**Hand-over after the visit: air-driven hand trainer**

The customer is a brand that sells home rehabilitation kit online. It wants a pneumatic rehabilitation glove for people whose hand is limp or weak after a stroke. The glove closes and opens the fingers for them. First version: right hand, adult, 20,000 a year.

**Already fixed**
- Their table-top pump unit gives +100 kPa and −60 kPa in turn, at 8 L/min, and relieves at 150 kPa.
- Its socket has an 8 mm bore and is sealed by an O-ring. The latch drops into a groove 2 mm wide and 6.2 mm across, 3 mm inside the face.
- The unit stands up to 1 m from the hand.

**What the glove must do**
- Bend each finger by at least 150 degrees in all from the open hand, and the thumb by 90, then open them again. A stroke takes 6 s at most.
- Close the hand round training objects of up to 0.3 kg, such as a cup, shared by five digits.
- Let the user rest any digits while the others go on.
- Let the wearer release the pressure in one move of the good hand.
- Lie open when unplugged, so that a helper can dress a limp hand.
- Last 100,000 full strokes.

**Fit**
- Wrists 160 to 190 mm round, finger joints up to 70 mm round.
- Under 200 g with its air line, as weak arms must lift it.

**Selling online**
- It goes out by parcel, so knocks and squeezing must not crack it or start a leak.
- Leaks are the usual reason for returns. The service desk must be able to replace a leaking digit's drive without sewing.
- Factory cost: 15 dollars at most, without the pump unit.

**Our side**
We have machining, sheet metal, printing, plastics and rubber moulding, blow moulding, and a cutting and sewing hall. Regional suppliers deliver fittings, tube, fasteners and electronics.

**Design reasoning**

## What the hand asks of the air

The 0.3 kg cup gives each digit 0.06 kg, or 0.59 N. The longest actuators reach about 110 mm from their first bend to the end of their tip anchor, so the root needs 0.59 × 0.11 = 0.065 N m. That must still be there in the closed hand, where any air spring is weakest.

A closing finger also gets longer along its back. With about 10 mm from joint centre to skin, 195 degrees of bend (3.4 rad) adds some 34 mm. Whatever lies there must grow too.

## A drive that both pushes and pulls

| Choice | Options | Verdict |
|---|---|---|
| Drive | flat bladder / **bellows** | A bladder pushes but goes slack under suction, so it cannot open the hand |
| Link between bellows supports | non-stretch strip / **stretch cloth** | A strip cannot give the 34 mm, and drags at the fingertip |
| Bellows crest | 12 mm / **15 mm** | 12 mm is too weak, as worked out below |
| Resting a digit | five lines from the pump / **one line, five hand valves** | Five lines are too heavy |

A straight bellows lies along the back of each digit, its axis 12.5 mm above the cloth and 13.5 mm above the middle of the cloth. The bellows pushes its two end anchors apart and the cloth ties them together, so the finger gets a couple.

The folds measure 15 mm over the crests and 9.2 mm in the troughs. Their mean diameter of 12.1 mm gives 115 mm², or 11.5 N at 100 kPa. The folds' own spring takes part of that. I estimate 10.3 N open and 7.5 N at the fist, so 7.5 × 13.5 = 0.10 N m against the 0.065 needed.

A 12 mm crest with equally deep folds has 65 mm². Scaled, that leaves 4.2 N and 0.057 N m, which fails. Lowering the 15 mm bellows until its crests clear the cloth by 1 mm cuts the lever to 9.5 mm and the torque to about 0.07 N m, with almost nothing to spare.

## Cloth as the hinge

The fingers' cloth is 2 mm neoprene faced with four-way stretch jersey, of 0.4 MPa. Across a 22 mm finger, 7.5 N gives 0.17 MPa and 43% of stretch. Over about 80 mm of free cloth between the tacks, that is the 34 mm required. At the 20 mm finger root it reaches 47%, just past the 45% at which the jersey goes taut. Neither figure leaves a margin, so the stretch must be measured on a sewn finger before release. If it falls short, the cloth needs a softer jersey that goes taut later.

The back of the hand and all four fingers are one flat-cut piece. A seam across the knuckles would be a stiff line where the cloth must give.

## Folds that rest closed

At the fist a long finger's bellows grows by 3.4 × 13.5 = 46 mm, plus the cloth's 34. Its 28 folds open from 1.8 mm pitch to about 4.7 on average. I estimate 18% strain, which calls for an elastomer: polyether TPU of Shore 80 A.

Rubber moulding needs a core stripped out of every fold. Blow moulding leaves no core and no joint to leak, and suits the cost aim. A parison cannot enter grooves at 1.8 mm pitch, however, so the bellows is blown with open 3.2 mm folds, then pushed shut and heat-set. This also makes an unplugged glove lie open. Three moulds, of five, six and seven chambers, serve all digits.

## Keeping a soft spring straight

Clips 8 mm long stand every 15 mm, so only 7 mm of bellows is free between them. Each clip is a foot sewn to the cloth and a cap that snaps over the bellows. The caps come off again, so a bellows is changed without sewing.

The closed tail ends in a 9.8 mm button, squeezed through a 7.2 mm hole in the tip hood. An 8.8 mm bead does the same in the root block. Shoulders take the push, button and bead take the pull, and no air fitting carries either.

## One line to five digits

Five 7 × 4 mm hoses, 1.1 m long, would add 4 × 33 g to a 170 g glove and break the mass limit. So one hose feeds a six-port manifold at the wrist, and each branch has a bought three-way valve. A quarter turn shuts off the pump and vents the digit. A two-way valve would trap the air in a rested digit, where pulling the plug couldn't let it out. Valves and manifold hang on their rubber tubes, so a squeezed parcel pushes them aside.

At the fist the five bellows hold about 80 cm³. At 2 bar absolute that is 160 cm³ of free air, or 1.2 s at 8 L/min. With the pump's falling flow I expect 2 to 5 s.

## How the pieces are made

| Pieces | Material | Process and what it asks |
|---|---|---|
| Back panel, thumb back, pockets | stretch neoprene | steel-rule die; flat patterns that take their shape in sewing |
| Palm flaps | loop-faced neoprene | steel-rule die; hooks hold anywhere |
| Wrap | loop-faced neoprene | stretched over a pad, trimmed |
| Straps | stretch neoprene | laser-cut, which seals the jersey's bare edges; neoprene's acid fumes must be drawn off |
| Hook patches, hook tape | nylon hook tape | steel-rule die; rounded corners |
| Five bellows | TPU | blow moulding, then heat-setting |
| 27 feet, 27 caps, 5 root blocks, 5 hoods | ABS | injection moulding; drawn so that ledges and open sides need no slides; side pins form the sewing eyes and round holes |
| 5 nipples, manifold, hose plug | acetal | injection moulding; drafted pins form the bores |
| Valves, tubes, hose, O-ring | ABS/polyethylene, EPDM, nitrile | bought |

At 20,000 a year there are 540,000 caps, which pays for moulds. Feet, caps, blocks and hoods are common to all digits.

## Sewing first, air last

1. Sew back panel, flaps and thumb back to the wrap.
2. Tack on blocks, feet and hoods while the glove lies open.
3. Overlock the pockets, then add the straps.
4. Button in each bellows, lay it in its feet and snap on the caps.
5. Press in the nipples, then push on tubes, valves, manifold and hose.

To change a bellows, pull its nipple, unsnap its caps and unbutton both ends.

## Check against the brief

- **Bend:** long fingers 195 degrees, little finger 172, thumb 105. Met by layout; torque at the fist to be tested.
- **0.3 kg objects:** to be tested when the object lies in the curled fingers. There 0.10 N m stands against 0.065, which leaves 0.035 for the weight of the finger itself. Missed when it is only squeezed from the sides: the thumb presses with 0.10 / 0.08 = 1.25 N, and at a friction of 0.4 that holds about 0.1 kg. For 0.3 kg it needs 0.3 × 9.81 / (2 × 0.4) = 3.7 N, or 0.29 N m, and even a full 15 mm circle of air gives only 0.24. Question to the buyer: may heavier objects have a handle or rim that rests on the curled fingers?
- **Opening:** I estimate 0.12 N m from the fist and 0.08 at the end; to be tested. A strongly spastic hand is beyond this glove.
- **Stroke within 6 s:** to be tested.
- **Resting any digits:** met, with five valves.
- **Release in one move:** by pulling the plug, which vents every digit whose valve is open; a rested digit is already vented through its shut valve. Whether the socket's latch lets go in the same move is to be tested.
- **Lies open unplugged:** follows from the heat-set folds; to be tested.
- **100,000 strokes:** to be tested. The 0.38 mm fold wall is the weak spot.
- **Pump unit:** the plug suits the socket, with a 7.8 mm spigot for the 8 mm bore and a latch groove 2 mm wide, 6.2 mm across and 3 mm in. Suction has little margin: I expect stretched folds to flatten at about −65 kPa, against −60 supplied. To be tested, as is the 150 kPa relief pressure. Missed by the plain lengths inside the clips, which I expect to dimple from about −40. They must be blown narrower, with clip bores to match, until they stay round at −60. Their size has to be worked out, together with the shoulders at both ends, which must stay wider than the 7.2 mm holes they bear on. The model doesn't have this change yet: it still shows the wider plain lengths and clip bores.
- **Distance:** met, with 1.1 m of hose, though at the full 1 m that leaves only 0.1 m of slack.
- **Wrists:** the cuff lets out from about 155 to 195 mm. Met on the pattern.
- **70 mm joints:** finger pockets are 60 to 65 mm round at the mouth and must stretch by up to 17%; to be tried on hands.
- **Mass:** estimated at 170 g, from gloves of the same kind; to be weighed.
- **Parcel knocks:** to be tested.
- **Repair without sewing:** met by layout, as no stitch holds a bellows; whether the caps survive being prised off is to be tested.
- **15 dollars:** not costed; parts, moulds and sewing time must be priced before release. Blown bellows, flat-cut cloth, shared mouldings and bought valves serve it, though three-way valves cost more than two-way ones.

design.py (build123d, millimetres) builds the pieces and their assembly, and ends with product, the parts list, where each made piece names the folder of its shop programs. Its other words: bodies: what moves as one, the first standing still; joins: how the copies of a body hold; joints: a tree, each at 0 in the pose drawn; holds_by: the pair that keeps a setting, or hand, or load; stops: copies that meet at the end of a range; followers: pushed along until they touch; cables: drawn only; order: each copy with the way it comes from, and how far; show: about six seconds of the product at work; stands: false if it is held, hung or bolted down; mounted: what a wall, door or bench holds; flexes: a piece that bends as the hinge; slings: cloth or cord fast to two bodies; bends: pressed aside as the other moves; limbs: a latch, tab or flap that bends as part of its piece; yearly: how many are made in a year; spec: the ratings, loads, sizes and flows of such a product; drives: what moves each axis; tools: tool points with their payload. Part 1 of 2:

FILE: design.py
"""Pneumatic hand rehabilitation glove, right hand, worn thumb up with the hand sucked open.

Hand frame: X from the cuff to the fingertips, Y toward the thumb, Z out of the back of the hand.
Actuator pieces lie along their own X, on the axis of the bellows, with the cloth below them.
"""

import functools
import itertools
import math

from build123d import *


# ---- Bellows. Each digit's is one straight blow moulding from its neck to its closed tail, with no joint in it: see blown_bellows().
# It is blown with open folds, which are then closed up between the plates of a rack and heat-set, so that a vented glove rests open.
# It is listed in lengths, from clip to clip, only so that each can bend on a hinge of its own; nothing is cut there
BELLOWS_GRADE = "polyether TPU, blow-moulding grade, Shore 80 A, 15 MPa, 1.1 g/cm3"
BELLOWS_LISTED = "LDPE"
PITCH = 15  # clip to clip
AXIS_HEIGHT = 12.5  # bellows axis over the cloth
FOLDS, FOLD_PITCH, CREST_D = 4, 1.8, 15  # in a chamber
TROUGH_D, CREST_R, TROUGH_R, FLANK_DRAFT, SKIN = 9.2, 0.52, 0.33, 1.5, 0.38
BLOWN_PITCH, BLOWN_CREST_D, BLOWN_CREST_R, BLOWN_DRAFT = 3.2, 14.6, 0.85, 15  # the same fold as it leaves the mould, an open, rounded V
CLOSED, BLOWN = (FOLD_PITCH, CREST_D, CREST_R, FLANK_DRAFT), (BLOWN_PITCH, BLOWN_CREST_D, BLOWN_CREST_R, BLOWN_DRAFT)
LAND_D, LAND_WALL, FLARE = 9, 0.5, 0.3  # the plain length inside a clip is stretched less than the folds
LENGTH_FROM, LENGTH_TO, ROOT_TO = 3.7, 4.4, 6  # from the middle of a chamber: between these, two lengths are drawn on the same land
WAIST_D = 7  # in the wall of the root block, and of the tip hood
NECK_D, NECK_BORE, NECK_BEAD_D = 5, 4, 8.8  # a blow pin sizes the bore
BUTTON_D, BUTTON_LONG, BUTTON_CONE, BUTTON_DOME, BUTTON_R, BUTTON_DRAFT = 9.8, 1.8, 2, 0.8, 0.6, 8  # it squeezes through the hood's hole and bears behind its wall, as the neck's bead does in the block

# ---- Clip, root block, tip hood, nipple
DRAFT, WALL = 0.6, 1.4
SEAT_PLAY, LEAD_IN = 0.2, 0.4  # round a waist or land in its seat, and at its mouth
CLIP_LONG, CLIP_WIDE, CLIP_TOP, CLIP_ROUND = 8, 12, 6, 1.4
CAP_LEG, CAP_HEM = 1.2, -10.4
CAP_BARB, CAP_RAMP = 0.5, 1.4  # each leg rides down a 20 degree ramp and hooks under a ledge of the foot
CAP_CORE_D, CAP_CORE_AT = 1, 4.3  # corners cored out
FOOT_LEDGE, FOOT_TOP, FOOT = -8.6, -3.2, 1.2  # ledges, saddle, and the walls and sole of a foot
# Feet, blocks and hoods are sewn straight onto the cloth, like buttons, each through four eyes in its sole
NEEDLE_D, SOLE_WIDE, FOOT_EYES = 1.3, 15, (3.6, 11.2)
TOE, TOE_EYE, TOE_EYES_APART = 3, 1.2, 6  # a block's or hood's sole stands out that far at both ends, with two eyes in each
DIMPLE_D, DIMPLE_DEEP, DIMPLE_APART = 1.8, 0.15, 5.4
BLOCK_LONG, BLOCK_WIDE, BLOCK_HIGH, BLOCK_FRONT = 16.5, 14, 14, -5.6
LEG_WIDE = 10  # of those soles, and of the leg under the root block
HOOD_BACK, HOOD_LONG, HOOD_WIDE, HOOD_TOP, HOOD_FLAT, HOOD_NOSE_R = 6, 13, 13.5, 6.5, 7, 26
NIPPLE_PROUD, COLLAR_D, JOURNAL_D = 1.3, 7, 5  # its collar stops on the block's rear wall
SPIGOT_BARBS, SPIGOT_RAMP, SPIGOT_LONG = (2.6, 5.2), 1.8, 8.4  # in the neck, from the collar

# ---- Air fittings: barbs for hose of 4 mm bore
BORE = 2.5
BARB_D, BARB_CREST, BARB_ROOT, BARB_LONG = 4.3, 4.9, 2.5, 6
TUBE_D, HOSE_D, TUBE_BORE, TUBE_SWELL = 6.35, 7, 4, 0.5  # 1/4 x 5/32 in tube, and 7 x 4 hose
# The valves are bought complete, matched and leak-tested by their maker; the inside is drawn only as far as the air's way and the stops need
VALVE = "three-way plug valve for 4 mm hose, vents its outlet when shut, quarter turn, ABS body, polyethylene plug, vacuum to 2 bar"
VALVE_D, VALVE_FOOT, VALVE_TOP, VALVE_TURN = 11, -6.5, 7.6, 90
CONE_D, CONE_TAPER, CONE_GRIP, CONE_FOOT, CONE_TOP = 5.6, 1, 0.08, -2.8, 2.4  # the plug's seat at the cross hole
STEM_D, HUB_D, HOLLOW_D, RECESS_D = 8.7, 9.6, 5.4, 3
WING_SPAN, WING_WIDE, WING_FROM, WING_TOP, WING_BLEND, WING_ROUND = 30, 4, 9.2, 13.2, 5, 0.9
CROSS_HOLE_D, VENT_D = 2.3, 2  # a shut plug opens its digit to the vent in the body's side
EYE_D, BEAD, BEAD_LONG, BEAD_WIDE, FORK_GAP, END_PLAY = 4.6, 0.4, 1.4, 3, 1.6, 0.2  # a square bead on two prongs holds the plug in
SKIRT, TAB_WIDE, TAB_PLAY = 1.05, 3, 0.15  # two tabs on the plug swing between two lugs inside the skirt
MANIFOLD_D, MANIFOLD_LONG, RIB, FLANGE_D, FLANGE = 6, 34, 1, 6.6, 1.2
OUTLET_PITCH, OUTLET_LONG, OUTLET_D, OUTLET_BORE = 8.5, 6.5, 5, 2.2
PLUG_D, PLUG_LONG, PLUG_BORE = 7.8, 12, 3.4  # spigot for the pump unit's 8 mm latching socket
LATCH_D, LATCH_WIDE, LATCH_AT = 6.2, 2, 15  # the socket's latch drops in here
PLUG_GRIP, GRIP_D, GRIP_FLANGE_D = 12, 7.6, 11
RING_BORE, RING_CORD, GROOVE_D, GROOVE_WIDE, GROOVE_AT = 5.5, 1.5, 5.7, 2.1, 20  # squeezed 22% in that socket

# ---- Cloth. The blue back is one flat-cut piece, from the wrap to the four fingertips; the thumb's back is another, and each digit has one flat-cut pocket.
# Nothing but this cloth joins one clip to the next, so it grows with the back of a closing finger. The black is loops all over its outside.
STRETCH_CLOTH = "neoprene faced with four-way stretch jersey, 0.4 MPa up to 45% of stretch, where the jersey goes taut"
LOOP_CLOTH = "neoprene faced with unbroken loop pile"
HOOK_CLOTH = "nylon hook tape"
CLOTH, HOOK = 2, 1
FINGER_HALF, ROOT_HALF, WAIST_R = 11, 10, 150  # a finger is a little narrower at its root
# A trough is cloth with both sides rolled down, cut so that its seam runs out at the tip: half its flat, its inside radius, its slope and its length.
LONG_POCKET, SHORT_POCKET = (3.5, 5.5, 17, 57), (3.5, 5.5, 18, 49)
THUMB_CROWN, THUMB_POCKET = (4.5, 5.5, 12, 61), (3, 7, 18, 54)
POCKET_SHORT_OF, SCALLOP, SCALLOP_R = 0.6, 3, 30  # of the fingertip, and the hollow of a pocket's mouth
TIP_R, CHEEK_R = 2.5, 22  # where a trough's seam leaves its tip
THUMB_HEEL = [(-3.2, -14.7), (-12, -4.5), (-16.2, -1.5), (-11.8, 4.5), (-7.6, 11), (-8.3, 16)]  # from its first clip: where the thumb's back meets the wrap and the outer flap
THREAD, STITCH, STITCH_WIDE = 0.45, 1.5, 2  # overlock round each digit and the cuff
CUFF_INNER, CUFF_OUTER = 32, 48  # how far it runs along each flap
WRAP_LONG, WRAP_SIDE, BACK_ROLL = 95, -24, 4
FLAP_LONG, FLAP_R, FLAP_DROP = 68, 16, 2  # two flaps close under the palm with hook and loop
INNER_END, INNER_SPAN = 3, (7, 46)  # the inner one runs on up the thumb's side, so that the cuff lets out from 155 to 195 round
TAPE_AT = (32, 51)
STRAP_WIDE, WRIST_STRAP_AT, WRIST_PATCH_AT = 21, 27, 30
THUMB_STRAP_AT, THUMB_STRAP_YAW, THUMB_STRAP_TILT = (80, 44.4, -5), -4, 35
PATCH_SIZE, TAPE_SIZE = (18, 13), (44, 16)  # hooks under each strap's end, and under the outer flap

# Back of the wrap: at each X its outer line (Y, Z), from the little finger's side to the thumb's.
WRAP_ROWS = {
    0: [(-27.5, WRAP_SIDE), (-25, -14.5), (-17, -7.3), (-3, -3.5), (12, -4), (24, -8), (31, -15), (33, WRAP_SIDE)],
    34: [(-27.5, WRAP_SIDE), (-25.3, -13.5), (-18, -5.6), (-3, -1.5), (14, -1.5), (28, -5), (37, -13), (39.3, WRAP_SIDE)],
    54: [(-27.3, WRAP_SIDE), (-24.3, -13.5), (-17, -4.7), (-3, -1.2), (16, -0.7), (33, -2.8), (41.7, -9.5), (43, WRAP_SIDE)],
    FLAP_LONG: [(-27.5, WRAP_SIDE), (-24, -10.3), (-17, -1.8), (-9, 0.2), (0, 0.1), (18, -1.3), (33, -2.6), (43.3, -10.5), (45.5, WRAP_SIDE)],
    82: [(-31.5, WRAP_SIDE), (-28.2, -13.2), (-17.3, -1.3), (-9, 0.5), (0, 0.1), (19, -1.5), (34, -2.7), (42.5, -10.5), (45.3, WRAP_SIDE)],
    WRAP_LONG: [(-38.5, WRAP_SIDE), (-30.3, -14), (-21, -3.9), (-11, 0.4), (0, 0), (15, -1), (32, -2.3), (40.5, -7.8), (42.8, WRAP_SIDE)],
}

# ---- Digits. Fingers on the flat back: first clip (x, y), heading, number of chambers, length from that clip, and pocket.
FINGERS = {
    "index": (12.8, 25.7, 9, 7, 114, LONG_POCKET),
    "middle": (18, -0.5, 3, 7, 117, LONG_POCKET),
    "ring": (10.7, -19.3, -2.3, 7, 117, LONG_POCKET),
    "little": (0.6, -42.5, -29.5, 6, 100, SHORT_POCKET),
}
SWAY = {"ring": -2.7}  # it curves toward the little finger by so much at each chamber
WEBS = [(34, 31.5, 4.6), (31, 38.3, 2), (22.5, 27.5, 8.5)]  # how far along the finger on either side, and the radius
THUMB_ROOT, THUMB_SPREAD, THUMB_PITCH, THUMB_ROLL, THUMB_CHAMBERS, THUMB_LONG = (79.5, 48.3, -34.8), 23.5, 36, 75, 5, 81.5
# Each root block sits askew of its bellows, as the wrap under it lies, and the first folds take that up: yaw, pitch and roll.
SKEW = {"thumb": (4.5, 11.5, -2), "index": (10, 0, 0), "middle": (0, 0, 0), "ring": (0, 0, 6), "little": (7, 7, 20)}
SKEW_AT, SKEW_FROM = 3.3, 5.1  # it turns that far behind the first clip's middle, and that far past the first chamber's
HINGE_DROP = 9.5  # the hinges are listed close under the folds, 4 over the middle of the cloth
# From open to the fist, at each chamber; a finger's first lies on the back of the hand, and bends least.
RANGES = {"thumb": (10, 20, 25, 25, 25), **dict.fromkeys(("index", "middle", "ring"), (4, 31, 32, 32, 32, 32, 32)), "little": (4, 32, 34, 34, 34, 34)}
KNUCKLE_LEAN = {"thumb": 0, "index": 3, "middle": 5, "ring": -3, "little": -13}  # the wearer's joints do not lie quite square to the clips

# ---- Air lines. Each valve hangs on its neck tube: the tube's free length, its swing sideways and upward, its offset, and the valve's roll.
VALVES = {"thumb": (3, -0.5, -6.5, 0, -2), "index": (11.5, -0.5, 13, 2.1, 11.5), "middle": (12, 13.5, -2.5, 1.9, 27.5), "ring": (7.7, 3.5, 5.5, 0.1, -4), "little": (3.8, 11.5, 13, 0, -30.5)}
AJAR = {"thumb": 0, "index": 18, "middle": 0, "ring": 0, "little": 0}  # each handle, from along its tube
MANIFOLD_AT, MANIFOLD_YAW, MANIFOLD_PITCH, MANIFOLD_ROLL = (0.2, -17.5, -3.6), -9, -27, 17.5
THUMB_WAY = [(10.5, 30, 8)]
HOSE_WAY = [(-8, -54, -15.5), (-33, -89, -34), (-51, -119, -61)]
FLOOR = -142  # Y of the floor
COIL_X, COIL_Z, COIL_R, COIL_PITCH, COIL_HALVES = 0, -105, 62, 8, 5  # the rest of the 1.1 m hose lies coiled there
PLUG_AT = (COIL_X + 8, FLOOR + GRIP_FLANGE_D / 2, COIL_Z + 28)

# ---- Worked out
DIGITS = ["thumb", *FINGERS]
CHAMBERS = {"thumb": THUMB_CHAMBERS, **{name: row[3] for name, row in FINGERS.items()}}
BLOCK_BACK, BLOCK_MIDDLE, HOOD_MIDDLE = BLOCK_FRONT - BLOCK_LONG, BLOCK_FRONT - BLOCK_LONG / 2, HOOD_BACK + HOOD_LONG / 2
BLOCK_EYES, HOOD_EYES = ((long + 2 * TOE_EYE, TOE_EYES_APART) for long in (BLOCK_LONG, HOOD_LONG))
SOLE_TOP = FOOT - AXIS_HEIGHT
NECK_END = -BLOCK_BACK - WALL - SEAT_PLAY
NIPPLE_PORT, NIPPLE_END = BLOCK_BACK - NIPPLE_PROUD, BLOCK_BACK + SPIGOT_LONG
SADDLE_R, CAP_INSIDE = (LAND_D + SEAT_PLAY) / 2, CLIP_WIDE / 2 - CAP_LEG
VALVE_PORT, PLUG_FOOT = VALVE_D / 2 + 0.3, VALVE_FOOT - END_PLAY - BEAD_LONG
TUBE_SEAT = BARB_LONG + 0.6

HAND = Pos(0, 0, -FLOOR) * Rot(90, 0, 0)
UPRIGHT, ACROSS, ABOUT = Rot(0, -90, 0), Rot(0, 0, 90), Rot(0, 0, 180)  # turn X to Z, to Y and to -X


# ---------------------------------------------------------------- cut cloth
# A pattern is its corners (x, y, radius) and its chains of bends, outward from the part that stays flat.
# A bend is (x, y, heading, angle, inside radius): what lies left of the line rolls down.
def allowance(bend):
    return math.radians(bend[3]) * (bend[4] + CLOTH / 2)


def bend_line(bend):
    return Pos(bend[0], bend[1]) * Rot(0, 0, bend[2])


def rolled(bend, share=1):
    """Takes the flat to where it lies after that share of the bend."""
    line, width, outer = bend_line(bend), allowance(bend), bend[4] + CLOTH
    return line * Pos(0, -width / 2, -outer) * Rot(-bend[3] * share, 0, 0) * Pos(0, width * (0.5 - share), outer) * line.inverse()


def beyond(*bends):
    return functools.reduce(lambda place, bend: place * rolled(bend), bends, Location())


def roll_from(x, y, heading, angle, radius):
    """The bend that starts at the line through x, y."""
    middle = (Pos(x, y) * Rot(0, 0, heading) * Pos(0, allowance((0, 0, 0, angle, radius)) / 2)).position
    return middle.X, middle.Y, heading, angle, radius


def laid(x, y, chains):
    """Where that point of a pattern's face lies in the sewn piece."""
    place = Location()
    for bend in itertools.chain(*chains):
        share = (bend_line(bend).inverse() * Pos(x, y)).position.Y / allowance(bend) + 0.5
        if share > 0:
            place *= rolled(bend, min(share, 1))
    return place * Pos(x, y)


def outline(corners):
    with BuildSketch(mode=Mode.PRIVATE) as flat:
        Polygon(*[corner[:2] for corner in corners], align=None)
        for x, y, radius in corners:
            if radius:
                fillet(flat.vertices().sort_by_distance((x, y, 0))[0], radius)
    face = flat.face()
    return face if face.normal_at().Z > 0 else -face


def roll_zone(flat, bend, steps=8):
    """The curved cloth of one bend: a sector of a tube, trimmed to the pattern's edges."""
    line, width, far = bend_line(bend), allowance(bend), 300
    local = flat.moved(line.inverse())
    marks = [*local.vertices(), *(arc @ (k / 4) for arc in local.edges().filter_by(GeomType.CIRCLE) for k in (1, 2, 3))]
    corners = [round(mark.Y / width + 0.5, 3) for mark in marks if abs(mark.Y) < width / 2 - 0.05]
    shares = sorted({0, 1, *corners, *(k / steps for k in range(steps) if all(abs(k / steps - c) > 0.02 for c in corners))})
    sections = []
    for share in shares:
        y = width * (share - 0.5)
        ends = [v.X for edge in local.intersect(Edge.make_line((-far, y), (far, y))).edges() for v in edge.vertices()]
        frame = [(min(ends), y, 1), (max(ends), y, 1), (max(ends), y, -CLOTH - 1), (min(ends), y, -CLOTH - 1)]
        sections.append(Wire.make_polygon(frame).moved(rolled(bend, share) * line))
    start = Face(Wire.make_polygon([(x, -width / 2, z) for x, z in ((-far, 0), (far, 0), (far, -CLOTH), (-far, -CLOTH))]))
    sector = Solid.revolve(start, bend[3], Axis((0, -width / 2, -bend[4] - CLOTH), (-1, 0, 0))).moved(line)
    return sector.intersect(Solid.make_loft(sections, ruled=True)).solids()


def sewn_shape(corners, chains):
    """The pattern as it lies in the glove, its face at z = 0."""
    flat = outline(corners)
    side = lambda bend, way: Face.make_rect(800, 400).moved(bend_line(bend) * Pos(0, 200 + way * allowance(bend) / 2))
    panels, zones, base = [], [], flat
    for chain in chains:
        base = base - side(chain[0], -1)
        for k, bend in enumerate(chain):
            panel = flat.intersect(side(bend, 1)).faces()[0]
            for earlier in chain[:k]:
                panel = panel.intersect(side(earlier, 1)).faces()[0]
            panel = panel - side(chain[k + 1], -1) if k + 1 < len(chain) else panel
            panels += [(face, beyond(*chain[: k + 1])) for face in panel.faces()]
            zones += [solid.moved(beyond(*chain[:k])) for solid in roll_zone(flat, bend)]
    with BuildPart() as cloth:
        add([Solid.extrude(face, (0, 0, -CLOTH)).moved(place) for face, place in panels + [(face, Location()) for face in base.faces()]] + zones)
    return cloth.part


def station(finger, along=0):
    """On the flat back, that far along a finger from its first clip."""
    x, y, heading = FINGERS[finger][:3]
    turn = Rot(0, 0, SWAY.get(finger, 0) * along / PITCH / 2)
    return Pos(x, y) * Rot(0, 0, heading) * turn * Pos(along, 0) * turn


def seam_long(trough):
    return trough[3] / math.cos(math.radians(trough[2]))


def fingertip(finger):
    """On the flat back, at the end of a finger, and in line with its pocket."""
    long, pocket = FINGERS[finger][4:]
    return station(finger, long - seam_long(pocket) / 2) * Pos(seam_long(pocket) / 2, 0)


def corner_at(frame, along, across, radius=0):
    spot = (frame * Pos(along, across)).position
    return spot.X, spot.Y, radius


def finger_edge(finger, near, far):
    """Up the little finger's side of a finger, round its tip and down the thumb's side; near and far are each root's place along it, and its radius."""
    tip, mouth = fingertip(finger), -seam_long(FINGERS[finger][5])
    side = lambda way, root: [corner_at(station(finger, root[0]), 0, way * ROOT_HALF, root[1]), corner_at(tip, mouth, way * FINGER_HALF, WAIST_R), corner_at(tip, 0, way * FINGER_HALF, FINGER_HALF - 0.2)]
    return side(-1, near) + side(1, far)[::-1]


def trough(flat, radius, slope, long, heel=None):
    """The pattern of a trough, its tip at the origin. Its far end is a scalloped mouth, or has the corners given."""
    middle, rise = radius + CLOTH / 2, math.tan(math.radians(slope))
    seam = [(0, flat + middle / 4, TIP_R), (-radius / 3 / rise, flat + 0.95 * middle, CHEEK_R), (-long, flat + math.pi / 2 * middle + long * rise - radius, 0)]
    corners = seam + (heel or [(SCALLOP - long, 0, SCALLOP_R)]) + [(x, -y, r) for x, y, r in seam[::-1]]
    return corners, [[roll_from(0, flat, 0, 90, radius)], [roll_from(0, -flat, 180, 90, radius)]]


def seam_plane(trough):
    """At a trough's tip: X along its seam, Z toward its cloth."""
    return Pos(0, 0, -CLOTH) * Rot(0, -trough[2], 0)


# The back follows the arch of the hand, between one finger and the next, and rolls down over its edge by the thumb.
RING_BEND, LITTLE_BEND = (0, -10.1, 179.5, 22, 7), (0, -19.5, 157, 33, 8)
FACETS = {"index": [], "middle": [], "ring": [RING_BEND], "little": [RING_BEND, LITTLE_BEND]}
THUMB_EDGE = roll_from(0, 31.8, 12.5, 83, 9)
ROOTS = [(24, 20), *((along, web[2]) for web in WEBS for along in web[:2]), (24, 40)]  # of each finger's two edges, from the thumb's side


def rectangle(long, wide, radius=0):
    return [(x * long / 2, y * wide / 2, radius) for x, y in ((-1, -1), (1, -1), (1, 1), (-1, 1))]


def side_frame(row):
    """On the wrap's lower edge at the cuff: X along the edge, Z out of the cloth. Row 0 is the little finger's side, -1 the thumb's."""
    near, far = WRAP_ROWS[0][row][0], WRAP_ROWS[FLAP_LONG][row][0]
    return Pos(0, near, WRAP_SIDE) * Rot(0, 0, math.degrees(math.atan2(far - near, FLAP_LONG))) * Rot(-90 if row else 90, 0, 0)


# The flaps and straps close round the wrist and the palm, one on the other
INNER_ROLL = roll_from(0, -FLAP_DROP, 180, 90, FLAP_R)
OUTER_ROLL = roll_from(0, FLAP_DROP + CLOTH + HOOK, 0, 90, FLAP_R)
SPLAY = (side_frame(0) * rolled(INNER_ROLL)).inverse() * side_frame(-1) * Pos(0, 0, -FLAP_R - CLOTH)  # the outer flap's roll, on the inner flap's pattern
SPLAY_ANGLE = -Plane(SPLAY).x_dir.get_signed_angle(Vector(1, 0, 0))
INNER_RETURN = roll_from(SPLAY.position.X, SPLAY.position.Y, 180 - SPLAY_ANGLE, 90, FLAP_R - CLOTH - HOOK)
INNER_TIP = [(spot.X, spot.Y, 8) for spot in ((bend_line(INNER_RETURN) * Pos(-along, allowance(INNER_RETURN) / 2 + INNER_END)).position for along in INNER_SPAN)]
WRIST_ROLL = roll_from(0, -FLAP_DROP, 180, 90, FLAP_R + CLOTH + HOOK + CLOTH)
WRIST_BACK = roll_from(0, 0.2, 0, 66, 22)
STRAP_BENDS = [roll_from(0, 0, 0, 52, 13), roll_from(0, 21.5, 0, 63, 6), roll_from(0, 58.5, 0, 30, 12)]
STRAP_STITCH = [(-10, -7.5, 3), (14, -5.5, 2), (14, 5, 2), (-10, 4, 4)]
STRAP_HALF, STRAP_END_R = STRAP_WIDE / 2, STRAP_WIDE / 2 - 0.5

FINGER_EDGES = [finger_edge(finger, ROOTS[2 * n + 1], ROOTS[2 * n]) for n, finger in enumerate(FINGERS)]
BACK = [
    (-1, -47.6, 0), (-7, -46.6, 0), (-8, -51.5, 3), *itertools.chain(*FINGER_EDGES[::-1]),
    (13, 42, 12), (3, 55, 2), (-2.3, 55, 0), (0, 40, 0), (0, -26, 0),
], [[THUMB_EDGE], [RING_BEND, LITTLE_BEND]]
THUMB_BACK = trough(*THUMB_CROWN, heel=[(x - THUMB_LONG, y, 0) for x, y in THUMB_HEEL[::-1]])
INNER_FLAP = [(0, 0, 0), (0, -40, 30), *INNER_TIP, (FLAP_LONG - 12, -60, 20), (FLAP_LONG, -30, 0), (FLAP_LONG, 0, 0)], [[INNER_ROLL, INNER_RETURN]]
OUTER_FLAP = [(0, 0, 0), (FLAP_LONG, 0, 0), (FLAP_LONG, 33, 0), (FLAP_LONG - 8, 68, 16), (0, 57, 10)], [[OUTER_ROLL]]
WRIST_STRAP = [(-STRAP_HALF, -56, 2), (STRAP_HALF, -56, 2), (STRAP_HALF, 39, STRAP_END_R), (-STRAP_HALF, 39, STRAP_END_R)], [[WRIST_ROLL], [WRIST_BACK]]
THUMB_STRAP = [
    (-17, -STRAP_HALF - 1, STRAP_END_R), (12, 0.5 - STRAP_HALF, 50), (42, 8, 25), (44, 44, 25), (-14, 95, 3),
    (-28, 79, 3), (28, 37, 12), (20, STRAP_HALF + 1, 12), (-17, STRAP_HALF - 1, STRAP_END_R),
], [STRAP_BENDS]
HOOK_PATCH, HOOK_TAPE = rectangle(*PATCH_SIZE, 4), rectangle(*TAPE_SIZE, 2)
WRIST_STITCH = [(x, y + WRIST_PATCH_AT, radius) for x, y, radius in rectangle(*(size - 2 * STITCH for size in PATCH_SIZE), 3)]


def make_back_panel():
    return sewn_shape(*BACK)


def make_long_pocket():
    return sewn_shape(*trough(*LONG_POCKET))


def make_short_pocket():
    return sewn_shape(*trough(*SHORT_POCKET))


def make_thumb_back():
    return sewn_shape(*THUMB_BACK)


def make_thumb_pocket():
    return sewn_shape(*trough(*THUMB_POCKET))


def make_inner_flap():
    return sewn_shape(*INNER_FLAP)


def make_outer_flap():
    return sewn_shape(*OUTER_FLAP)


def make_wrist_strap():
    return sewn_shape(*WRIST_STRAP)


def make_thumb_strap():
    return sewn_shape(*THUMB_STRAP)


def hooks(corners):
    with BuildPart() as tape:
        extrude(outline(corners), HOOK, dir=(0, 0, -1))
    return tape.part


def make_hook_patch():
    return hooks(HOOK_PATCH)


def make_hook_tape():
    return hooks(HOOK_TAPE)


# ---------------------------------------------------------------- wrap
def wrap_line(x, inset, count=22):
    """Across the back of the hand at that X, that far under the wrap's face; it runs one step past the wrap on either side."""
    def arch(at):
        row = [Vector(at, y, z) for y, z in WRAP_ROWS[at]]
        line = Edge.make_spline(row, [(row[1] - row[0]).normalized(), Vector(0, 0.05, -1)], scale=False)
        spots = [line.position_at(k / count) + line.tangent_at(k / count).cross(Vector(1, 0, 0)) * inset for k in range(count + 1)]
        return [2 * spots[0] - spots[1], *spots, 2 * spots[-1] - spots[-2]]

    near, far = next((pair for pair in itertools.pairwise(WRAP_ROWS) if x <= pair[1]), tuple(WRAP_ROWS)[-2:])
    return [a + (b - a) * ((x - near) / (far - near)) for a, b in zip(arch(near), arch(far))]


def wrap_last(inset, steps=14):
    """The back of the hand, that far under the wrap's face; it runs past the wrap on every side."""
    lines = [wrap_line(WRAP_LONG * step / steps, inset) for step in range(-1, steps + 2)]
    return Solid.make_loft([Wire([Edge.make_spline(spots, parameters=list(range(len(spots)))), Edge.make_line(spots[-1], spots[0])]) for spots in lines])


def wrap_box():
    return Solid.make_box(WRAP_LONG, 2 * WRAP_LONG, WRAP_LONG, Plane((0, -WRAP_LONG, WRAP_SIDE)))


def make_wrap():
    with BuildPart() as wrap:
        add(wrap_last(0))
        add(wrap_box(), mode=Mode.INTERSECT)
        add(wrap_last(CLOTH), mode=Mode.SUBTRACT)
    return wrap.part


# ---------------------------------------------------------------- bellows
def turned(points):
    """A solid of revolution about X, from its line (x, radius); a third figure rounds that corner."""
    with BuildPart(mode=Mode.PRIVATE) as solid:
        revolve(outline([(*corner, 0)[:3] for corner in dict.fromkeys([(points[0][0], 0), *points, (points[-1][0], 0)])]), Axis.X)
    return solid.solid()


def fold_line(fold, inset=0):
    """Four folds from trough to trough; with inset, their inside, which no tool shapes and which is drawn with square crests and bevelled troughs"""
    pitch, crest_d, crest_r, draft = fold
    crest, trough, spread = crest_r - inset, TROUGH_R + inset, math.tan(math.radians(45 - draft / 2))
    corner, low, bevel = pitch / 2 - trough * spread, TROUGH_D / 2 - inset, 0.6 * trough * spread
    foot = [(corner + bevel, low), (corner - bevel * math.sin(math.radians(draft)), low + bevel * math.cos(math.radians(draft)))] if inset else [(corner, low, 0.9 * trough)]
    flank = foot + [(crest * spread, crest_d / 2 - inset, 0 if inset else 0.9 * crest)]
    both = [(-dx, *rest) for dx, *rest in flank] + flank[::-1]
    line = [((k - (FOLDS - 1) / 2) * pitch + dx, *rest) for k in range(FOLDS) for dx, *rest in both]
    return line[1:-1] if inset else [line[0][:2], *line[1:-1], line[-1][:2]]


def chamber_line(fold, inside=False):
    """One chamber, from the land before it to the land after it."""
    folds, land = fold_line(fold, SKIN * inside), LAND_D / 2 - LAND_WALL * inside
    foot = folds[-1][0] + FLARE + SKIN * inside
    return [(-foot, land), *folds, (foot, land)]


def growth(fold):
    """How much longer a chamber is with such folds than closed."""
    return FOLDS * (fold[0] - FOLD_PITCH)


def shifted(line, by):
    return [(x + by, *rest) for x, *rest in line]


def waist_line(face, bead_d, inside):
    """Outward from a chamber: a shoulder on an anchor's face, the waist in its hole, and the bead behind its wall."""
    land, waist, bead = (d / 2 - LAND_WALL * inside for d in (LAND_D, WAIST_D, bead_d))
    behind, slope = face + WALL, math.tan(math.radians(BUTTON_DRAFT))
    if inside:
        return [(face - LAND_WALL, land), (face - SKIN / 2, waist), (behind + SKIN / 2, waist), (behind + LAND_WALL, bead), (behind + BUTTON_LONG - LAND_WALL / 3, bead)]
    return [(face - (land - waist) * slope, land, BUTTON_R), (face, waist), (behind, waist), (behind + (bead - waist) * slope, bead, BUTTON_R), (behind + BUTTON_LONG, bead, BUTTON_R)]


def neck_line(inside=False, scrap=0):
    """From the mouth of the slim neck to the land before the first chamber."""
    neck, cone = (NECK_BORE if inside else NECK_D) / 2, WALL + BUTTON_LONG + BUTTON_CONE - BLOCK_FRONT - LAND_WALL / 3 * inside
    line = waist_line(-BLOCK_FRONT, NECK_BEAD_D, inside) + [(cone, neck, 1), (NECK_END + scrap + inside, neck)]
    return [(-x, *rest) for x, *rest in line[::-1]]


def tail_line(inside=False):
    """From the land past the last chamber to the closed end of the button."""
    cone, wall = HOOD_BACK + WALL + BUTTON_LONG + BUTTON_CONE, LAND_WALL * inside
    return waist_line(HOOD_BACK, BUTTON_D, inside) + [(cone - 0.8 * wall, WAIST_D / 2 - LEAD_IN - wall / 2, 3 - wall), (cone + BUTTON_DOME - wall, 0)]


def chamber_place(k):
    """Along the bellows as it is blown, from its first chamber."""
    return SKEW_FROM + SKEW_AT + (k - 1.5) * PITCH + (k - 1) * growth(BLOWN) if k > 1 else 0


def blown_bellows(chambers, scrap):
    """The outside of a whole bellows as it is blown, about the middle of its first chamber, with that much scrap on its neck."""
    folds = [corner for k in range(1, chambers + 1) for corner in shifted(chamber_line(BLOWN), chamber_place(k))]
    return turned(shifted(neck_line(scrap=scrap), -growth(BLOWN) / 2) + folds + shifted(tail_line(), chamber_place(chambers) + growth(BLOWN) / 2))


def land_end(x):
    return lambda inside: [(x + math.copysign(inside, x), LAND_D / 2 - LAND_WALL * inside)]


def bellows_length(before, after, fold):
    line = lambda inside: shifted(before(inside), -growth(fold) / 2) + chamber_line(fold, inside) + shifted(after(inside), growth(fold) / 2)
    with BuildPart() as length:
        add(turned(line(False)))
        add(turned(line(True)), mode=Mode.SUBTRACT)
    return length.part


def make_root_chamber(fold=CLOSED):
    return bellows_length(neck_line, land_end(ROOT_TO), fold)


def make_chamber(fold=CLOSED):
    return bellows_length(land_end(LENGTH_FROM - PITCH), land_end(LENGTH_TO), fold)


def make_tip_chamber(fold=CLOSED):
    return bellows_length(land_end(LENGTH_FROM - PITCH), tail_line, fold)


# ---------------------------------------------------------------- clips and anchors
def needle_pins(middle, eyes):
    """The four eyes in a sole."""
    pin = core_pin(-AXIS_HEIGHT, SOLE_TOP + SEAT_PLAY, NEEDLE_D).moved(UPRIGHT)
    return [pin.moved(Pos(middle + x, y)) for x, y, _ in rectangle(*eyes)]


def saddle():
    """A clip's bore, eased at both ends where the folds lean on it."""
    end, draft = CLIP_LONG / 2, CLIP_LONG / 2 * math.tan(math.radians(DRAFT))
    half = [(end - LEAD_IN, SADDLE_R + draft), (end + 0.1, SADDLE_R + LEAD_IN + 0.1)]
    return turned([*((-x, r) for x, r in half[::-1]), (0, SADDLE_R), *half])


def make_clip_cap():
    barb_tip, barb_top = CAP_INSIDE - CAP_BARB, FOOT_LEDGE - SEAT_PLAY / 2
    leg = [(CAP_INSIDE, 0), (CAP_INSIDE, barb_top), (barb_tip, barb_top), (barb_tip, CAP_HEM + CAP_RAMP), (CAP_INSIDE, CAP_HEM), (CAP_INSIDE, CAP_HEM - 1)]
    with BuildPart() as clip:
        with BuildSketch(Plane.YZ) as outside:
            with Locations((0, CLIP_TOP)):
                Rectangle(CLIP_WIDE, CLIP_TOP - CAP_HEM, align=(Align.CENTER, Align.MAX))
            fillet(outside.vertices().group_by(Axis.Y)[-1], CLIP_ROUND)
        extrude(amount=CLIP_LONG / 2, both=True, taper=DRAFT)
        with BuildSketch(Plane.YZ):
            Polygon(*[(-y, z) for y, z in leg], *leg[::-1], align=None)
            with Locations((CAP_CORE_AT, CAP_CORE_AT), (-CAP_CORE_AT, CAP_CORE_AT)):
                Circle(CAP_CORE_D / 2)
        extrude(amount=CLIP_LONG / 2 + 1, both=True, taper=-DRAFT, mode=Mode.SUBTRACT)
        add(saddle().moved(Rot(-90, 0, 0)), mode=Mode.SUBTRACT)
        ball = (DIMPLE_D**2 / 4 + DIMPLE_DEEP**2) / (2 * DIMPLE_DEEP)
        with Locations(*[Rot(angle, 0, 0) * Pos(0, way * DIMPLE_APART / 2, CLIP_TOP + ball - DIMPLE_DEEP) * Rot(0, 90, 0) for angle in (-90, 0, 90) for way in (-1, 1)]):
            Sphere(ball, mode=Mode.SUBTRACT)
    return clip.part


def make_clip_foot():
    head, sole = CAP_INSIDE - SEAT_PLAY / 2, SOLE_WIDE / 2
    waist = head - CAP_BARB
    side = [(sole, -AXIS_HEIGHT, 0.3), (sole, SOLE_TOP, 0.3), (waist, SOLE_TOP, 0.5), (waist, FOOT_LEDGE, 0), (head, FOOT_LEDGE, 0), (head, FOOT_TOP - CAP_RAMP, 0), (waist, FOOT_TOP, 0)]
    with BuildPart() as foot:
        with BuildSketch(Plane.YZ):
            add(outline(side + [(-y, z, radius) for y, z, radius in side[::-1]]))
        extrude(amount=CLIP_LONG / 2, both=True, taper=DRAFT)
        with BuildSketch(Plane.YZ):
            with Locations((0, SOLE_TOP)):
                RectangleRounded(2 * (waist - FOOT), -SADDLE_R - FOOT - SOLE_TOP, 0.6, align=(Align.CENTER, Align.MIN))
        extrude(amount=CLIP_LONG / 2 + 1, both=True, taper=-DRAFT, mode=Mode.SUBTRACT)
        add([saddle().moved(Rot(90, 0, 0)), *needle_pins(0, FOOT_EYES)], mode=Mode.SUBTRACT)
    return foot.part


def wall_pin(face, out, diameter):
    """A closed round hole for that diameter through an anchor's wall, with a lead-in at its face."""
    radius = (diameter + SEAT_PLAY) / 2
    return turned([(face - out * (WALL + LEAD_IN), radius), (face - out * SEAT_PLAY, radius), (face, radius + SEAT_PLAY)])


def block_pins():
    """The root block's holes: in front for the bellows' waist, and behind for the nipple."""
    return [wall_pin(BLOCK_FRONT, 1, WAIST_D), wall_pin(BLOCK_BACK, -1, JOURNAL_D)]


def anchor_sole(middle, long, leg=FOOT):
    """What an anchor of that length stands on, with a toe at each end, and a leg that high."""
    side = [(long / 2 + TOE, 0, 0.3), (long / 2 + TOE, FOOT, 0.3)] + [(long / 2 - LEAD_IN, FOOT, 0.6), (long / 2 - LEAD_IN, leg, 0)] * (leg > FOOT)
    return outline(side + [(-x, z, radius) for x, z, radius in side[::-1]]).moved(Pos(middle, -AXIS_HEIGHT))


def make_root_block():
    with BuildPart() as block:
        with BuildSketch(Plane.XZ):
            with Locations((BLOCK_MIDDLE, 0)):
                RectangleRounded(BLOCK_LONG, BLOCK_HIGH, 0.8)
        extrude(amount=BLOCK_WIDE / 2, both=True, taper=DRAFT)
        with BuildSketch(Plane.XZ):
            add(anchor_sole(BLOCK_MIDDLE, BLOCK_LONG, AXIS_HEIGHT - (BLOCK_HIGH - WALL) / 2))
        extrude(amount=LEG_WIDE / 2, both=True, taper=DRAFT)
        with BuildSketch(Plane.XZ):
            with Locations((BLOCK_MIDDLE, 0)):
                RectangleRounded(BLOCK_LONG - 2 * WALL, BLOCK_HIGH - 2 * WALL, 0.5)
            with Locations((BLOCK_MIDDLE, SOLE_TOP)):  # the leg is cored out
                RectangleRounded(BLOCK_LONG - 2 * (WALL + LEAD_IN), -BLOCK_HIGH / 2 - SOLE_TOP - 0.2, 0.6, align=(Align.CENTER, Align.MIN))
        extrude(amount=BLOCK_WIDE / 2 + 1, both=True, taper=-DRAFT, mode=Mode.SUBTRACT)
        add(block_pins() + needle_pins(BLOCK_MIDDLE, BLOCK_EYES), mode=Mode.SUBTRACT)
    return block.part


def hood_pin():
    """The hole that the button on the bellows' tail is pushed through."""
    return wall_pin(HOOD_BACK, -1, WAIST_D)


def make_tip_hood():
    nose = HOOD_BACK + HOOD_LONG
    with BuildPart() as hood:
        for inset, mode, taper in ((0, Mode.ADD, DRAFT), (WALL, Mode.SUBTRACT, -DRAFT)):
            with BuildSketch(Plane.XZ) as side:
                with BuildLine():
                    Polyline((nose, -AXIS_HEIGHT), (HOOD_BACK, -AXIS_HEIGHT), (HOOD_BACK, HOOD_TOP), (HOOD_BACK + HOOD_FLAT, HOOD_TOP))
                    RadiusArc((HOOD_BACK + HOOD_FLAT, HOOD_TOP), (nose, -AXIS_HEIGHT), HOOD_NOSE_R)
                make_face()
                if inset:
                    offset(amount=-inset, kind=Kind.INTERSECTION)
                fillet(side.vertices(), 0.6)
            extrude(amount=HOOD_WIDE / 2 + inset, both=True, taper=taper, mode=mode)
        with BuildSketch(Plane.XZ):
            add(anchor_sole(HOOD_MIDDLE, HOOD_LONG))
        extrude(amount=LEG_WIDE / 2, both=True, taper=DRAFT)
        add([hood_pin(), *needle_pins(HOOD_MIDDLE, HOOD_EYES)], mode=Mode.SUBTRACT)
    return hood.part


# ---------------------------------------------------------------- air fittings
def barb(x, way=1):
    """The line of a barb that stands on a shoulder at x."""
    line = [(0, BARB_D / 2), (BARB_ROOT, BARB_D / 2), (BARB_ROOT + 0.1, BARB_CREST / 2), (BARB_ROOT + 0.4, BARB_CREST / 2), (BARB_LONG, BARB_D / 2)]
    return [(x + way * dx, r) for dx, r in line][::way]


def core_pin(mouth, tip, diameter=BORE):
    """A bore of that diameter at its mouth, with the draft of its pin."""
    return turned([(mouth, diameter / 2), (tip, diameter / 2 - abs(tip - mouth) * math.tan(math.radians(DRAFT)))])


def nipple_pins():
    meet = (NIPPLE_PORT - BARB_LONG + NIPPLE_END) / 2
    return [core_pin(NIPPLE_PORT - BARB_LONG, meet), core_pin(NIPPLE_END, meet)]


def make_nipple():
    collar, journal, spigot, shoulder = COLLAR_D / 2, JOURNAL_D / 2, BARB_D / 2, BLOCK_BACK + WALL
    line = barb(NIPPLE_PORT, -1) + [(NIPPLE_PORT, collar, 0.3), (BLOCK_BACK - 0.05, collar), (BLOCK_BACK - 0.05, journal), (shoulder, journal), (shoulder, spigot)]
    for at in (BLOCK_BACK + along for along in SPIGOT_BARBS):
        line += [(at, spigot), (at + 0.1, BARB_CREST / 2), (at + 0.4, BARB_CREST / 2), (at + SPIGOT_RAMP, spigot)]
    line += [(NIPPLE_END - 1, spigot), (NIPPLE_END, spigot - SEAT_PLAY)]
    with BuildPart() as nipple:
        add(turned(line))
        add(nipple_pins(), mode=Mode.SUBTRACT)
    return nipple.part


def cone_radius(z):
    return CONE_D / 2 + z * math.tan(math.radians(CONE_TAPER))


def valve_core():
    """The eye for the plug's prongs, its seat, and over that the two pockets in which its tabs swing."""
    pocket, corner, lug = VALVE_D / 2 - SKIRT, TAB_WIDE / 2 - 0.03, CONE_GRIP / 2 + TAB_PLAY
    eye = [(VALVE_FOOT, EYE_D / 2), (CONE_FOOT - BEAD_LONG, EYE_D / 2 + 0.05)]
    seat = [(z, cone_radius(z)) for z in (CONE_FOOT - 2 * END_PLAY, CONE_TOP - END_PLAY)]
    mouth = [(CONE_TOP, cone_radius(CONE_TOP) + lug), (VALVE_TOP - LEAD_IN, cone_radius(VALVE_TOP) + lug), (VALVE_TOP, cone_radius(VALVE_TOP) + lug + LEAD_IN)]
    with BuildPart() as core:
        add(turned(eye + seat + mouth).moved(UPRIGHT))
        with BuildSketch(Plane.XY.offset(CONE_TOP)):
            with PolarLocations(0, 2):
                with Locations((-corner, corner)):
                    Rectangle(VALVE_D, VALVE_D, align=(Align.MIN, Align.MAX))
            Circle(pocket, mode=Mode.INTERSECT)
        extrude(amount=VALVE_TOP - CONE_TOP, taper=-DRAFT)
    return core.part


def valve_pins():
    """The two ports, and the vent."""
    return [core_pin(way * (VALVE_PORT + BARB_LONG), way * (CONE_D / 2 - 0.6)) for way in (1, -1)] + [core_pin(-VALVE_PORT, 0.6 - CONE_D / 2, VENT_D).moved(ACROSS)]


def make_valve_body():
    radius, slope = VALVE_D / 2, math.tan(math.radians(DRAFT))
    with BuildPart() as body:
        add(turned([(VALVE_FOOT, radius - 0.5), (VALVE_FOOT + 0.4, radius + VALVE_FOOT * slope), (0, radius), (VALVE_TOP, radius - VALVE_TOP * slope)]).moved(UPRIGHT))
        add(turned(barb(-VALVE_PORT, -1) + [(-VALVE_PORT, OUTLET_D / 2), (VALVE_PORT, OUTLET_D / 2)] + barb(VALVE_PORT)))
        add([valve_core(), *valve_pins()], mode=Mode.SUBTRACT)
    return body.part


def plug_pins():
    """The hollow in the handle, the cross hole, and the side hole that faces the digit when the valve is shut."""
    hollow = turned([(CONE_TOP, RECESS_D / 2 - 0.1), (WING_FROM - 0.4, RECESS_D / 2), (WING_FROM + 0.8, HOLLOW_D / 2 - 0.1), (WING_TOP + 0.2, HOLLOW_D / 2)])
    return [hollow.moved(UPRIGHT), core_pin(CONE_D / 2 + 0.5, -CONE_D / 2 - 0.5, CROSS_HOLE_D), core_pin(CONE_D / 2 + 0.5, 0, VENT_D).moved(ACROSS)]


def make_valve_plug():
    under, over = VALVE_FOOT - END_PLAY, VALVE_TOP + END_PLAY
    seal = lambda z: cone_radius(z) + CONE_GRIP / 2
    bead, prong = EYE_D / 2 + BEAD, (EYE_D - SEAT_PLAY) / 2
    line = [(PLUG_FOOT, prong), (CONE_FOOT, prong), (CONE_FOOT, seal(CONE_FOOT) - END_PLAY)]
    line += [(z, seal(z)) for z in (CONE_FOOT + LEAD_IN, over)] + [(over, STEM_D / 2), (WING_FROM, STEM_D / 2 + 0.05)]
    beads = turned([(PLUG_FOOT, prong - 0.1), (under - 0.5, bead), (under, bead)]).moved(UPRIGHT) & Box(BEAD_WIDE, VALVE_D, -2 * PLUG_FOOT)
    with BuildPart() as plug:
        with BuildSketch(Plane.XY.offset(WING_FROM)) as handle:
            SlotOverall(WING_SPAN, WING_WIDE)
            Circle(HUB_D / 2)
            fillet(handle.vertices().filter_by(lambda v: 1 < abs(v.X) < HUB_D / 2), WING_BLEND)
        extrude(amount=WING_TOP - WING_FROM, taper=DRAFT)
        fillet(plug.edges().group_by(Axis.Z)[-1], WING_ROUND)
        add([turned(line).moved(UPRIGHT), beads])
        with BuildSketch(Plane.XY.offset(over).reverse()):
            Rectangle(VALVE_D, TAB_WIDE)
            Circle(VALVE_D / 2 - SKIRT - TAB_PLAY, mode=Mode.INTERSECT)
        extrude(amount=VALVE_TOP - CONE_TOP, taper=DRAFT)
        with BuildSketch(Plane.YZ):
            with Locations((0, CONE_FOOT)):
                RectangleRounded(FORK_GAP, CONE_FOOT - PLUG_FOOT + 1, 0.5, align=(Align.CENTER, Align.MAX))
        extrude(amount=CONE_D, both=True, mode=Mode.SUBTRACT)
        add(plug_pins(), mode=Mode.SUBTRACT)
    return plug.part


OUTLETS = {finger: Pos(0, (1.5 - k) * OUTLET_PITCH) for k, finger in enumerate(FINGERS)}


def manifold_pins():
    end = MANIFOLD_LONG / 2 + BARB_LONG
    return [core_pin(way * end, 0).moved(ACROSS) for way in (1, -1)] + [core_pin(OUTLET_LONG + BARB_LONG, 0, OUTLET_BORE).moved(at) for at in OUTLETS.values()]


def make_manifold():
    end, body, collar = MANIFOLD_LONG / 2, MANIFOLD_D / 2, FLANGE_D / 2
    rings = [(-end, collar), (FLANGE - end, collar), (FLANGE - end, body - 0.3), (-0.5, body - 0.3), (-0.5, collar - 0.2)]
    outlet = [(0, OUTLET_D / 2 - 0.1), (OUTLET_LONG - FLANGE, OUTLET_D / 2 - 0.1), (OUTLET_LONG - FLANGE, collar), (OUTLET_LONG, collar)] + barb(OUTLET_LONG)
    with BuildPart() as manifold:
        add(turned(barb(-end, -1) + rings + [(-x, r) for x, r in rings[::-1]] + barb(end)).moved(ACROSS))
        Box(RIB, MANIFOLD_LONG - FLANGE, MANIFOLD_D + 0.3)
        Box(MANIFOLD_D + 0.3, MANIFOLD_LONG - FLANGE, RIB)
        with Locations(*OUTLETS.values()):
            add(turned(outlet))
        add(manifold_pins(), mode=Mode.SUBTRACT)
    return manifold.part


def hose_plug_pins():
    return [core_pin(-BARB_LONG, 2), core_pin(PLUG_GRIP + PLUG_LONG, 2, PLUG_BORE)]


def make_hose_plug():
    flange, grip, spigot, end = GRIP_FLANGE_D / 2, GRIP_D / 2, PLUG_D / 2, PLUG_GRIP + PLUG_LONG
    groove = lambda at, wide, diameter: [(at - wide / 2, spigot), (at - wide / 2, diameter / 2), (at + wide / 2, diameter / 2), (at + wide / 2, spigot)]
    finger_grip = [(0, flange), (WALL, flange), (WALL + 0.1, grip), (PLUG_GRIP - WALL - 0.1, grip), (PLUG_GRIP - WALL, flange), (PLUG_GRIP, flange), (PLUG_GRIP + 0.05, spigot)]
    line = barb(0, -1) + finger_grip + groove(LATCH_AT, LATCH_WIDE, LATCH_D) + groove(GROOVE_AT, GROOVE_WIDE, GROOVE_D) + [(end - 0.8, spigot), (end, spigot - 0.6)]
    with BuildPart() as plug:
        add(turned(line))
        add(hose_plug_pins(), mode=Mode.SUBTRACT)
    return plug.part


def make_o_ring():
    """As stretched into its groove."""
    with BuildPart() as ring:
        Torus((GROOVE_D + RING_CORD) / 2, RING_CORD / 2)
    return ring.part


def make_tube(start, end, via=(), diameter=TUBE_D, coil=()):
    """Hose from one barb to another, in the hand frame; it swells where it is pushed on."""
    reach, bore, outer = TUBE_SEAT, TUBE_BORE / 2, diameter / 2
    sleeve = turned([(0.15, outer), (BARB_ROOT, outer + TUBE_SWELL / 2), (BARB_ROOT + 1.5, outer + TUBE_SWELL / 2), (reach, outer)]) - turned([(0, bore), (reach, bore)])
    a, b = (Plane(port * Pos(reach, 0, 0)) for port in (start, end))
    bend = lambda points, *ways: Edge.make_spline([Vector(p) for p in points], list(ways), scale=False)
    if coil:
        way = Wire([bend([a.origin, *via, coil[0] @ 0], a.x_dir, coil[0] % 0), *coil, bend([coil[-1] @ 1, b.origin], coil[-1] % 1, -b.x_dir)])
    else:
        way = bend([a.origin, *via, b.origin], a.x_dir, -b.x_dir)
    with BuildPart() as tube:
        with BuildSketch(Plane(a.origin, a.y_dir, a.x_dir)):
            Circle(outer)
            Circle(bore, mode=Mode.SUBTRACT)
        sweep(path=way)
        add([sleeve.moved(start), sleeve.moved(end)])
    return tube.part

# ---------------------------------------------------------------- places, in the hand frame
def aimed(at, yaw, pitch, roll):
    return Pos(*at) * Rot(0, 0, yaw) * Rot(0, pitch, 0) * Rot(roll, 0, 0)


ON_HAND = Pos(WRAP_LONG, 0, 0) * Rot(-BACK_ROLL, 0, 0)
ON_THUMB = aimed(THUMB_ROOT, THUMB_SPREAD, THUMB_PITCH, -THUMB_ROLL) * Pos(THUMB_LONG, 0, 0)
OVER = Rot(180, 0, 0)


def facet(finger):
    """Takes the flat back to where that finger's part of it lies."""
    return beyond(*FACETS[finger])


@functools.cache
def clip_frame(digit, k):
    along = (k - 1) * PITCH
    foot = ON_THUMB * Pos(along - THUMB_LONG, 0, 0) if digit == "thumb" else ON_HAND * facet(digit) * station(digit, along)
    return foot * Pos(0, 0, AXIS_HEIGHT)


def block_frame(digit):
    return clip_frame(digit, 1) * aimed((-SKEW_AT, 0, 0), *SKEW[digit]) * Pos(-SKEW_FROM, 0, 0)


def chamber_frame(digit, k):
    return clip_frame(digit, k - 1) * Pos(PITCH / 2, 0, 0) if k > 1 else block_frame(digit)


def sole_frame(digit, k):
    """On the cloth, under the root block (0), the clip past chamber k, or the tip hood."""
    if k in (0, CHAMBERS[digit]):
        return chamber_frame(digit, k) * Pos(HOOD_MIDDLE if k else BLOCK_MIDDLE, 0, -AXIS_HEIGHT)
    return clip_frame(digit, k) * Pos(0, 0, -AXIS_HEIGHT)


def pocket_frame(digit):
    if digit == "thumb":
        return ON_THUMB * seam_plane(THUMB_CROWN) * OVER * seam_plane(THUMB_POCKET).inverse()
    return ON_HAND * facet(digit) * fingertip(digit) * Pos(-POCKET_SHORT_OF, 0, -CLOTH) * OVER * seam_plane(FINGERS[digit][5]).inverse()


def valve_frame(digit):
    free, swing, lift, offset, roll = VALVES[digit]
    half = TUBE_SEAT + free / 2
    return block_frame(digit) * Pos(NIPPLE_PORT - half, 0, 0) * Rot(0, lift, swing) * Pos(-half - VALVE_PORT, offset, 0) * Rot(roll, 0, 0)


MANIFOLD = aimed(MANIFOLD_AT, MANIFOLD_YAW, MANIFOLD_PITCH, MANIFOLD_ROLL)
HOSE_PLUG = aimed(PLUG_AT, 180, 0, 0)
AT_WRIST = side_frame(0) * Pos(WRIST_STRAP_AT, 0, HOOK + CLOTH)
AT_WEB = aimed(THUMB_STRAP_AT, THUMB_STRAP_YAW, 0, -THUMB_STRAP_TILT)
ON_FLAP = side_frame(-1) * rolled(OUTER_ROLL) * Pos(*TAPE_AT, -CLOTH) * Rot(0, 0, SPLAY_ANGLE)
PATCHES = [AT_WRIST * rolled(WRIST_BACK) * Pos(0, WRIST_PATCH_AT, -CLOTH), AT_WEB * Pos(0, -3, -CLOTH)]


def feed_tube(digit):
    valve = valve_frame(digit) * ABOUT * Pos(VALVE_PORT, 0, 0)
    if digit == "thumb":
        return make_tube(MANIFOLD * ACROSS * Pos(MANIFOLD_LONG / 2, 0, 0), valve, THUMB_WAY, HOSE_D)
    return make_tube(MANIFOLD * OUTLETS[digit] * Pos(OUTLET_LONG, 0, 0), valve)


def neck_tube(digit):
    return make_tube(valve_frame(digit) * Pos(VALVE_PORT, 0, 0), block_frame(digit) * Pos(NIPPLE_PORT, 0, 0) * ABOUT)


def make_hose():
    coil, x, y = [], COIL_X - COIL_R, FLOOR + HOSE_D / 2
    for k in range(COIL_HALVES):
        reach = (COIL_R - k * COIL_PITCH / 2) * (-1) ** k
        coil.append(Edge.make_three_point_arc((x, y, COIL_Z), (x + reach, y, COIL_Z - reach), (x + 2 * reach, y, COIL_Z)))
        x += 2 * reach
    return make_tube(MANIFOLD * ACROSS * ABOUT * Pos(MANIFOLD_LONG / 2, 0, 0), HOSE_PLUG * ABOUT, HOSE_WAY, HOSE_D, coil)


# Copies that repeat along the digits, as (digit, chamber).
CLIPS = [(d, k) for d in DIGITS for k in range(1, CHAMBERS[d])]
ANCHORS = [(d, k) for d in DIGITS for k in (0, CHAMBERS[d])]
PLAIN = [(d, k) for d, k in CLIPS if k > 1]
HINGES = [(d, k) for d in DIGITS for k in range(1, CHAMBERS[d] + 1)]
LONG_FINGERS, SHORT_FINGERS = ([d for d, row in FINGERS.items() if row[5] == size] for size in (LONG_POCKET, SHORT_POCKET))


def copies(piece, places):
    return [HAND * place * piece for place in places]


if __name__ == "__main__":
    assembly = Compound(children=[
        HAND * make_wrap(),  # Wrap-1
        HAND * side_frame(0) * make_inner_flap(),  # Inner flap-1
        HAND * side_frame(-1) * make_outer_flap(),  # Outer flap-1
        HAND * AT_WRIST * make_wrist_strap(),  # Wrist strap-1
        HAND * AT_WEB * make_thumb_strap(),  # Thumb strap-1
        *copies(make_hook_patch(), PATCHES),  # Hook patch
        HAND * ON_FLAP * make_hook_tape(),  # Hook tape-1
        HAND * ON_HAND * make_back_panel(),  # Back panel-1
        *copies(make_long_pocket(), map(pocket_frame, LONG_FINGERS)),  # Long pocket
        *copies(make_short_pocket(), map(pocket_frame, SHORT_FINGERS)),  # Short pocket
        HAND * ON_THUMB * make_thumb_back(),  # Thumb back-1
        HAND * pocket_frame("thumb") * make_thumb_pocket(),  # Thumb pocket-1
        *copies(make_root_chamber(), map(block_frame, DIGITS)),  # Bellows root
        *copies(make_chamber(), [chamber_frame(*at) for at in PLAIN]),  # Bellows chamber
        *copies(make_tip_chamber(), [chamber_frame(d, CHAMBERS[d]) for d in DIGITS]),  # Bellows tip
        *copies(make_clip_foot(), [clip_frame(*at) for at in CLIPS]),  # Clip foot
        *copies(make_clip_cap(), [clip_frame(*at) for at in CLIPS]),  # Clip cap
        *copies(make_root_block(), map(block_frame, DIGITS)),  # Root block
        *copies(make_tip_hood(), [chamber_frame(d, CHAMBERS[d]) for d in DIGITS]),  # Tip hood
        *copies(make_nipple(), map(block_frame, DIGITS)),  # Nipple
        *copies(make_valve_body(), map(valve_frame, DIGITS)),  # Valve body
        *copies(make_valve_plug(), [valve_frame(d) * Rot(0, 0, -AJAR[d]) for d in DIGITS]),  # Valve plug
        HAND * MANIFOLD * make_manifold(),  # Manifold-1
        HAND * feed_tube("thumb"),  # Thumb feed tube-1
        HAND * feed_tube("index"),  # Index feed tube-1
        HAND * feed_tube("middle"),  # Middle feed tube-1
        HAND * feed_tube("ring"),  # Ring feed tube-1
        HAND * feed_tube("little"),  # Little feed tube-1
        HAND * neck_tube("thumb"),  # Thumb neck tube-1
        HAND * neck_tube("index"),  # Index neck tube-1
        HAND * neck_tube("middle"),  # Middle neck tube-1
        HAND * neck_tube("ring"),  # Ring neck tube-1
        HAND * neck_tube("little"),  # Little neck tube-1
        HAND * make_hose(),  # Supply hose-1
        HAND * HOSE_PLUG * make_hose_plug(),  # Hose plug-1
        HAND * HOSE_PLUG * Pos(GROOVE_AT, 0, 0) * Rot(0, 90, 0) * make_o_ring(),  # O-ring-1
    ])


# ---------------------------------------------------------------- the product
def nth(piece, series, item):
    return f"{piece}-{list(series).index(item) + 1}"


def bellows(d, k):
    return nth("Bellows chamber", PLAIN, (d, k)) if (d, k) in PLAIN else of("Bellows root" if k == 1 else "Bellows tip", d)


def holder(d, k):
    """What ties the far end of chamber k to the cloth; at 0, the root."""
    return of("Tip hood" if k else "Root block", d) if (d, k) in ANCHORS else nth("Clip foot", CLIPS, (d, k))


def cap(d, k):
    return [nth("Clip cap", CLIPS, (d, k))] if k < CHAMBERS[d] else []


def back_cloth(d):
    return "Thumb back-1" if d == "thumb" else "Back panel-1"


def pocket(d):
    if d == "thumb":
        return "Thumb pocket-1"
    return nth("Long pocket", LONG_FINGERS, d) if d in LONG_FINGERS else nth("Short pocket", SHORT_FINGERS, d)


def sleeve(d):
    return f"{d} sleeve"


def of(piece, d):
    return nth(piece, DIGITS, d)


def tube(d, which):
    return f"{d.capitalize()} {which} tube-1"


def body(d, k):
    return f"{d} link {k}" if k else "hand"


def axis(d, k):
    return f"{d} {k}"


def point(frame, x=0, y=0, z=0):
    return [round(v, 3) for v in (HAND * frame * Pos(x, y, z)).position]


def way(frame, x=0, y=0, z=0):
    return [round(b - a, 4) for a, b in zip((HAND * frame).position, (HAND * frame * Pos(x, y, z)).position)]


# Past its web, each finger of the back is a sleeve that curls with the clips and the hood that are sewn on it.
SLEEVE_CLIP, SLEEVE_ROOT, SLEEVE_RANGE = 4, 11.5, 150
SLEEVE_SLANT = {"index": -5, "middle": -10, "ring": 10, "little": 18}  # of each fold
SLEEVES = {  # the box that holds each, in the back's frame
    "ring": [[47, -52, -19], [135, -11, 5]],
    "little": [[35, -90, -60], [110, -35, -15]],
    "middle": [[53, -9, -10], [140, 19, 5]],
    "index": [[48.5, 17, -5], [135, 60, 5]],
}
THUMB_CLIP = 3

GRIP = {"thumb": (3, 9, 3, 3, 4), "index": (0.5, 2, 17, 30, 30, 12, 10), "middle": (0.5, 2, 11, 32, 32, 11, 9), "ring": (0.5, 2, 12, 25, 25, 13, 10), "little": (0.5, 2, 8, 33, 33, 27)}
PINCH = {"thumb": (8, 17, 5, 3, 6), "index": (0.5, 2, 14, 28, 28, 14, 12)}
PARKED = ("middle", "ring", "little")
HAND_FRAME = Location()


def hinge_frame(d, k):
    return chamber_frame(d, k) * Rot(-SKEW[d][2] * (k == 1), 0, 0) * Pos(0, 0, -HINGE_DROP) * Rot(KNUCKLE_LEAN[d], 0, 0)
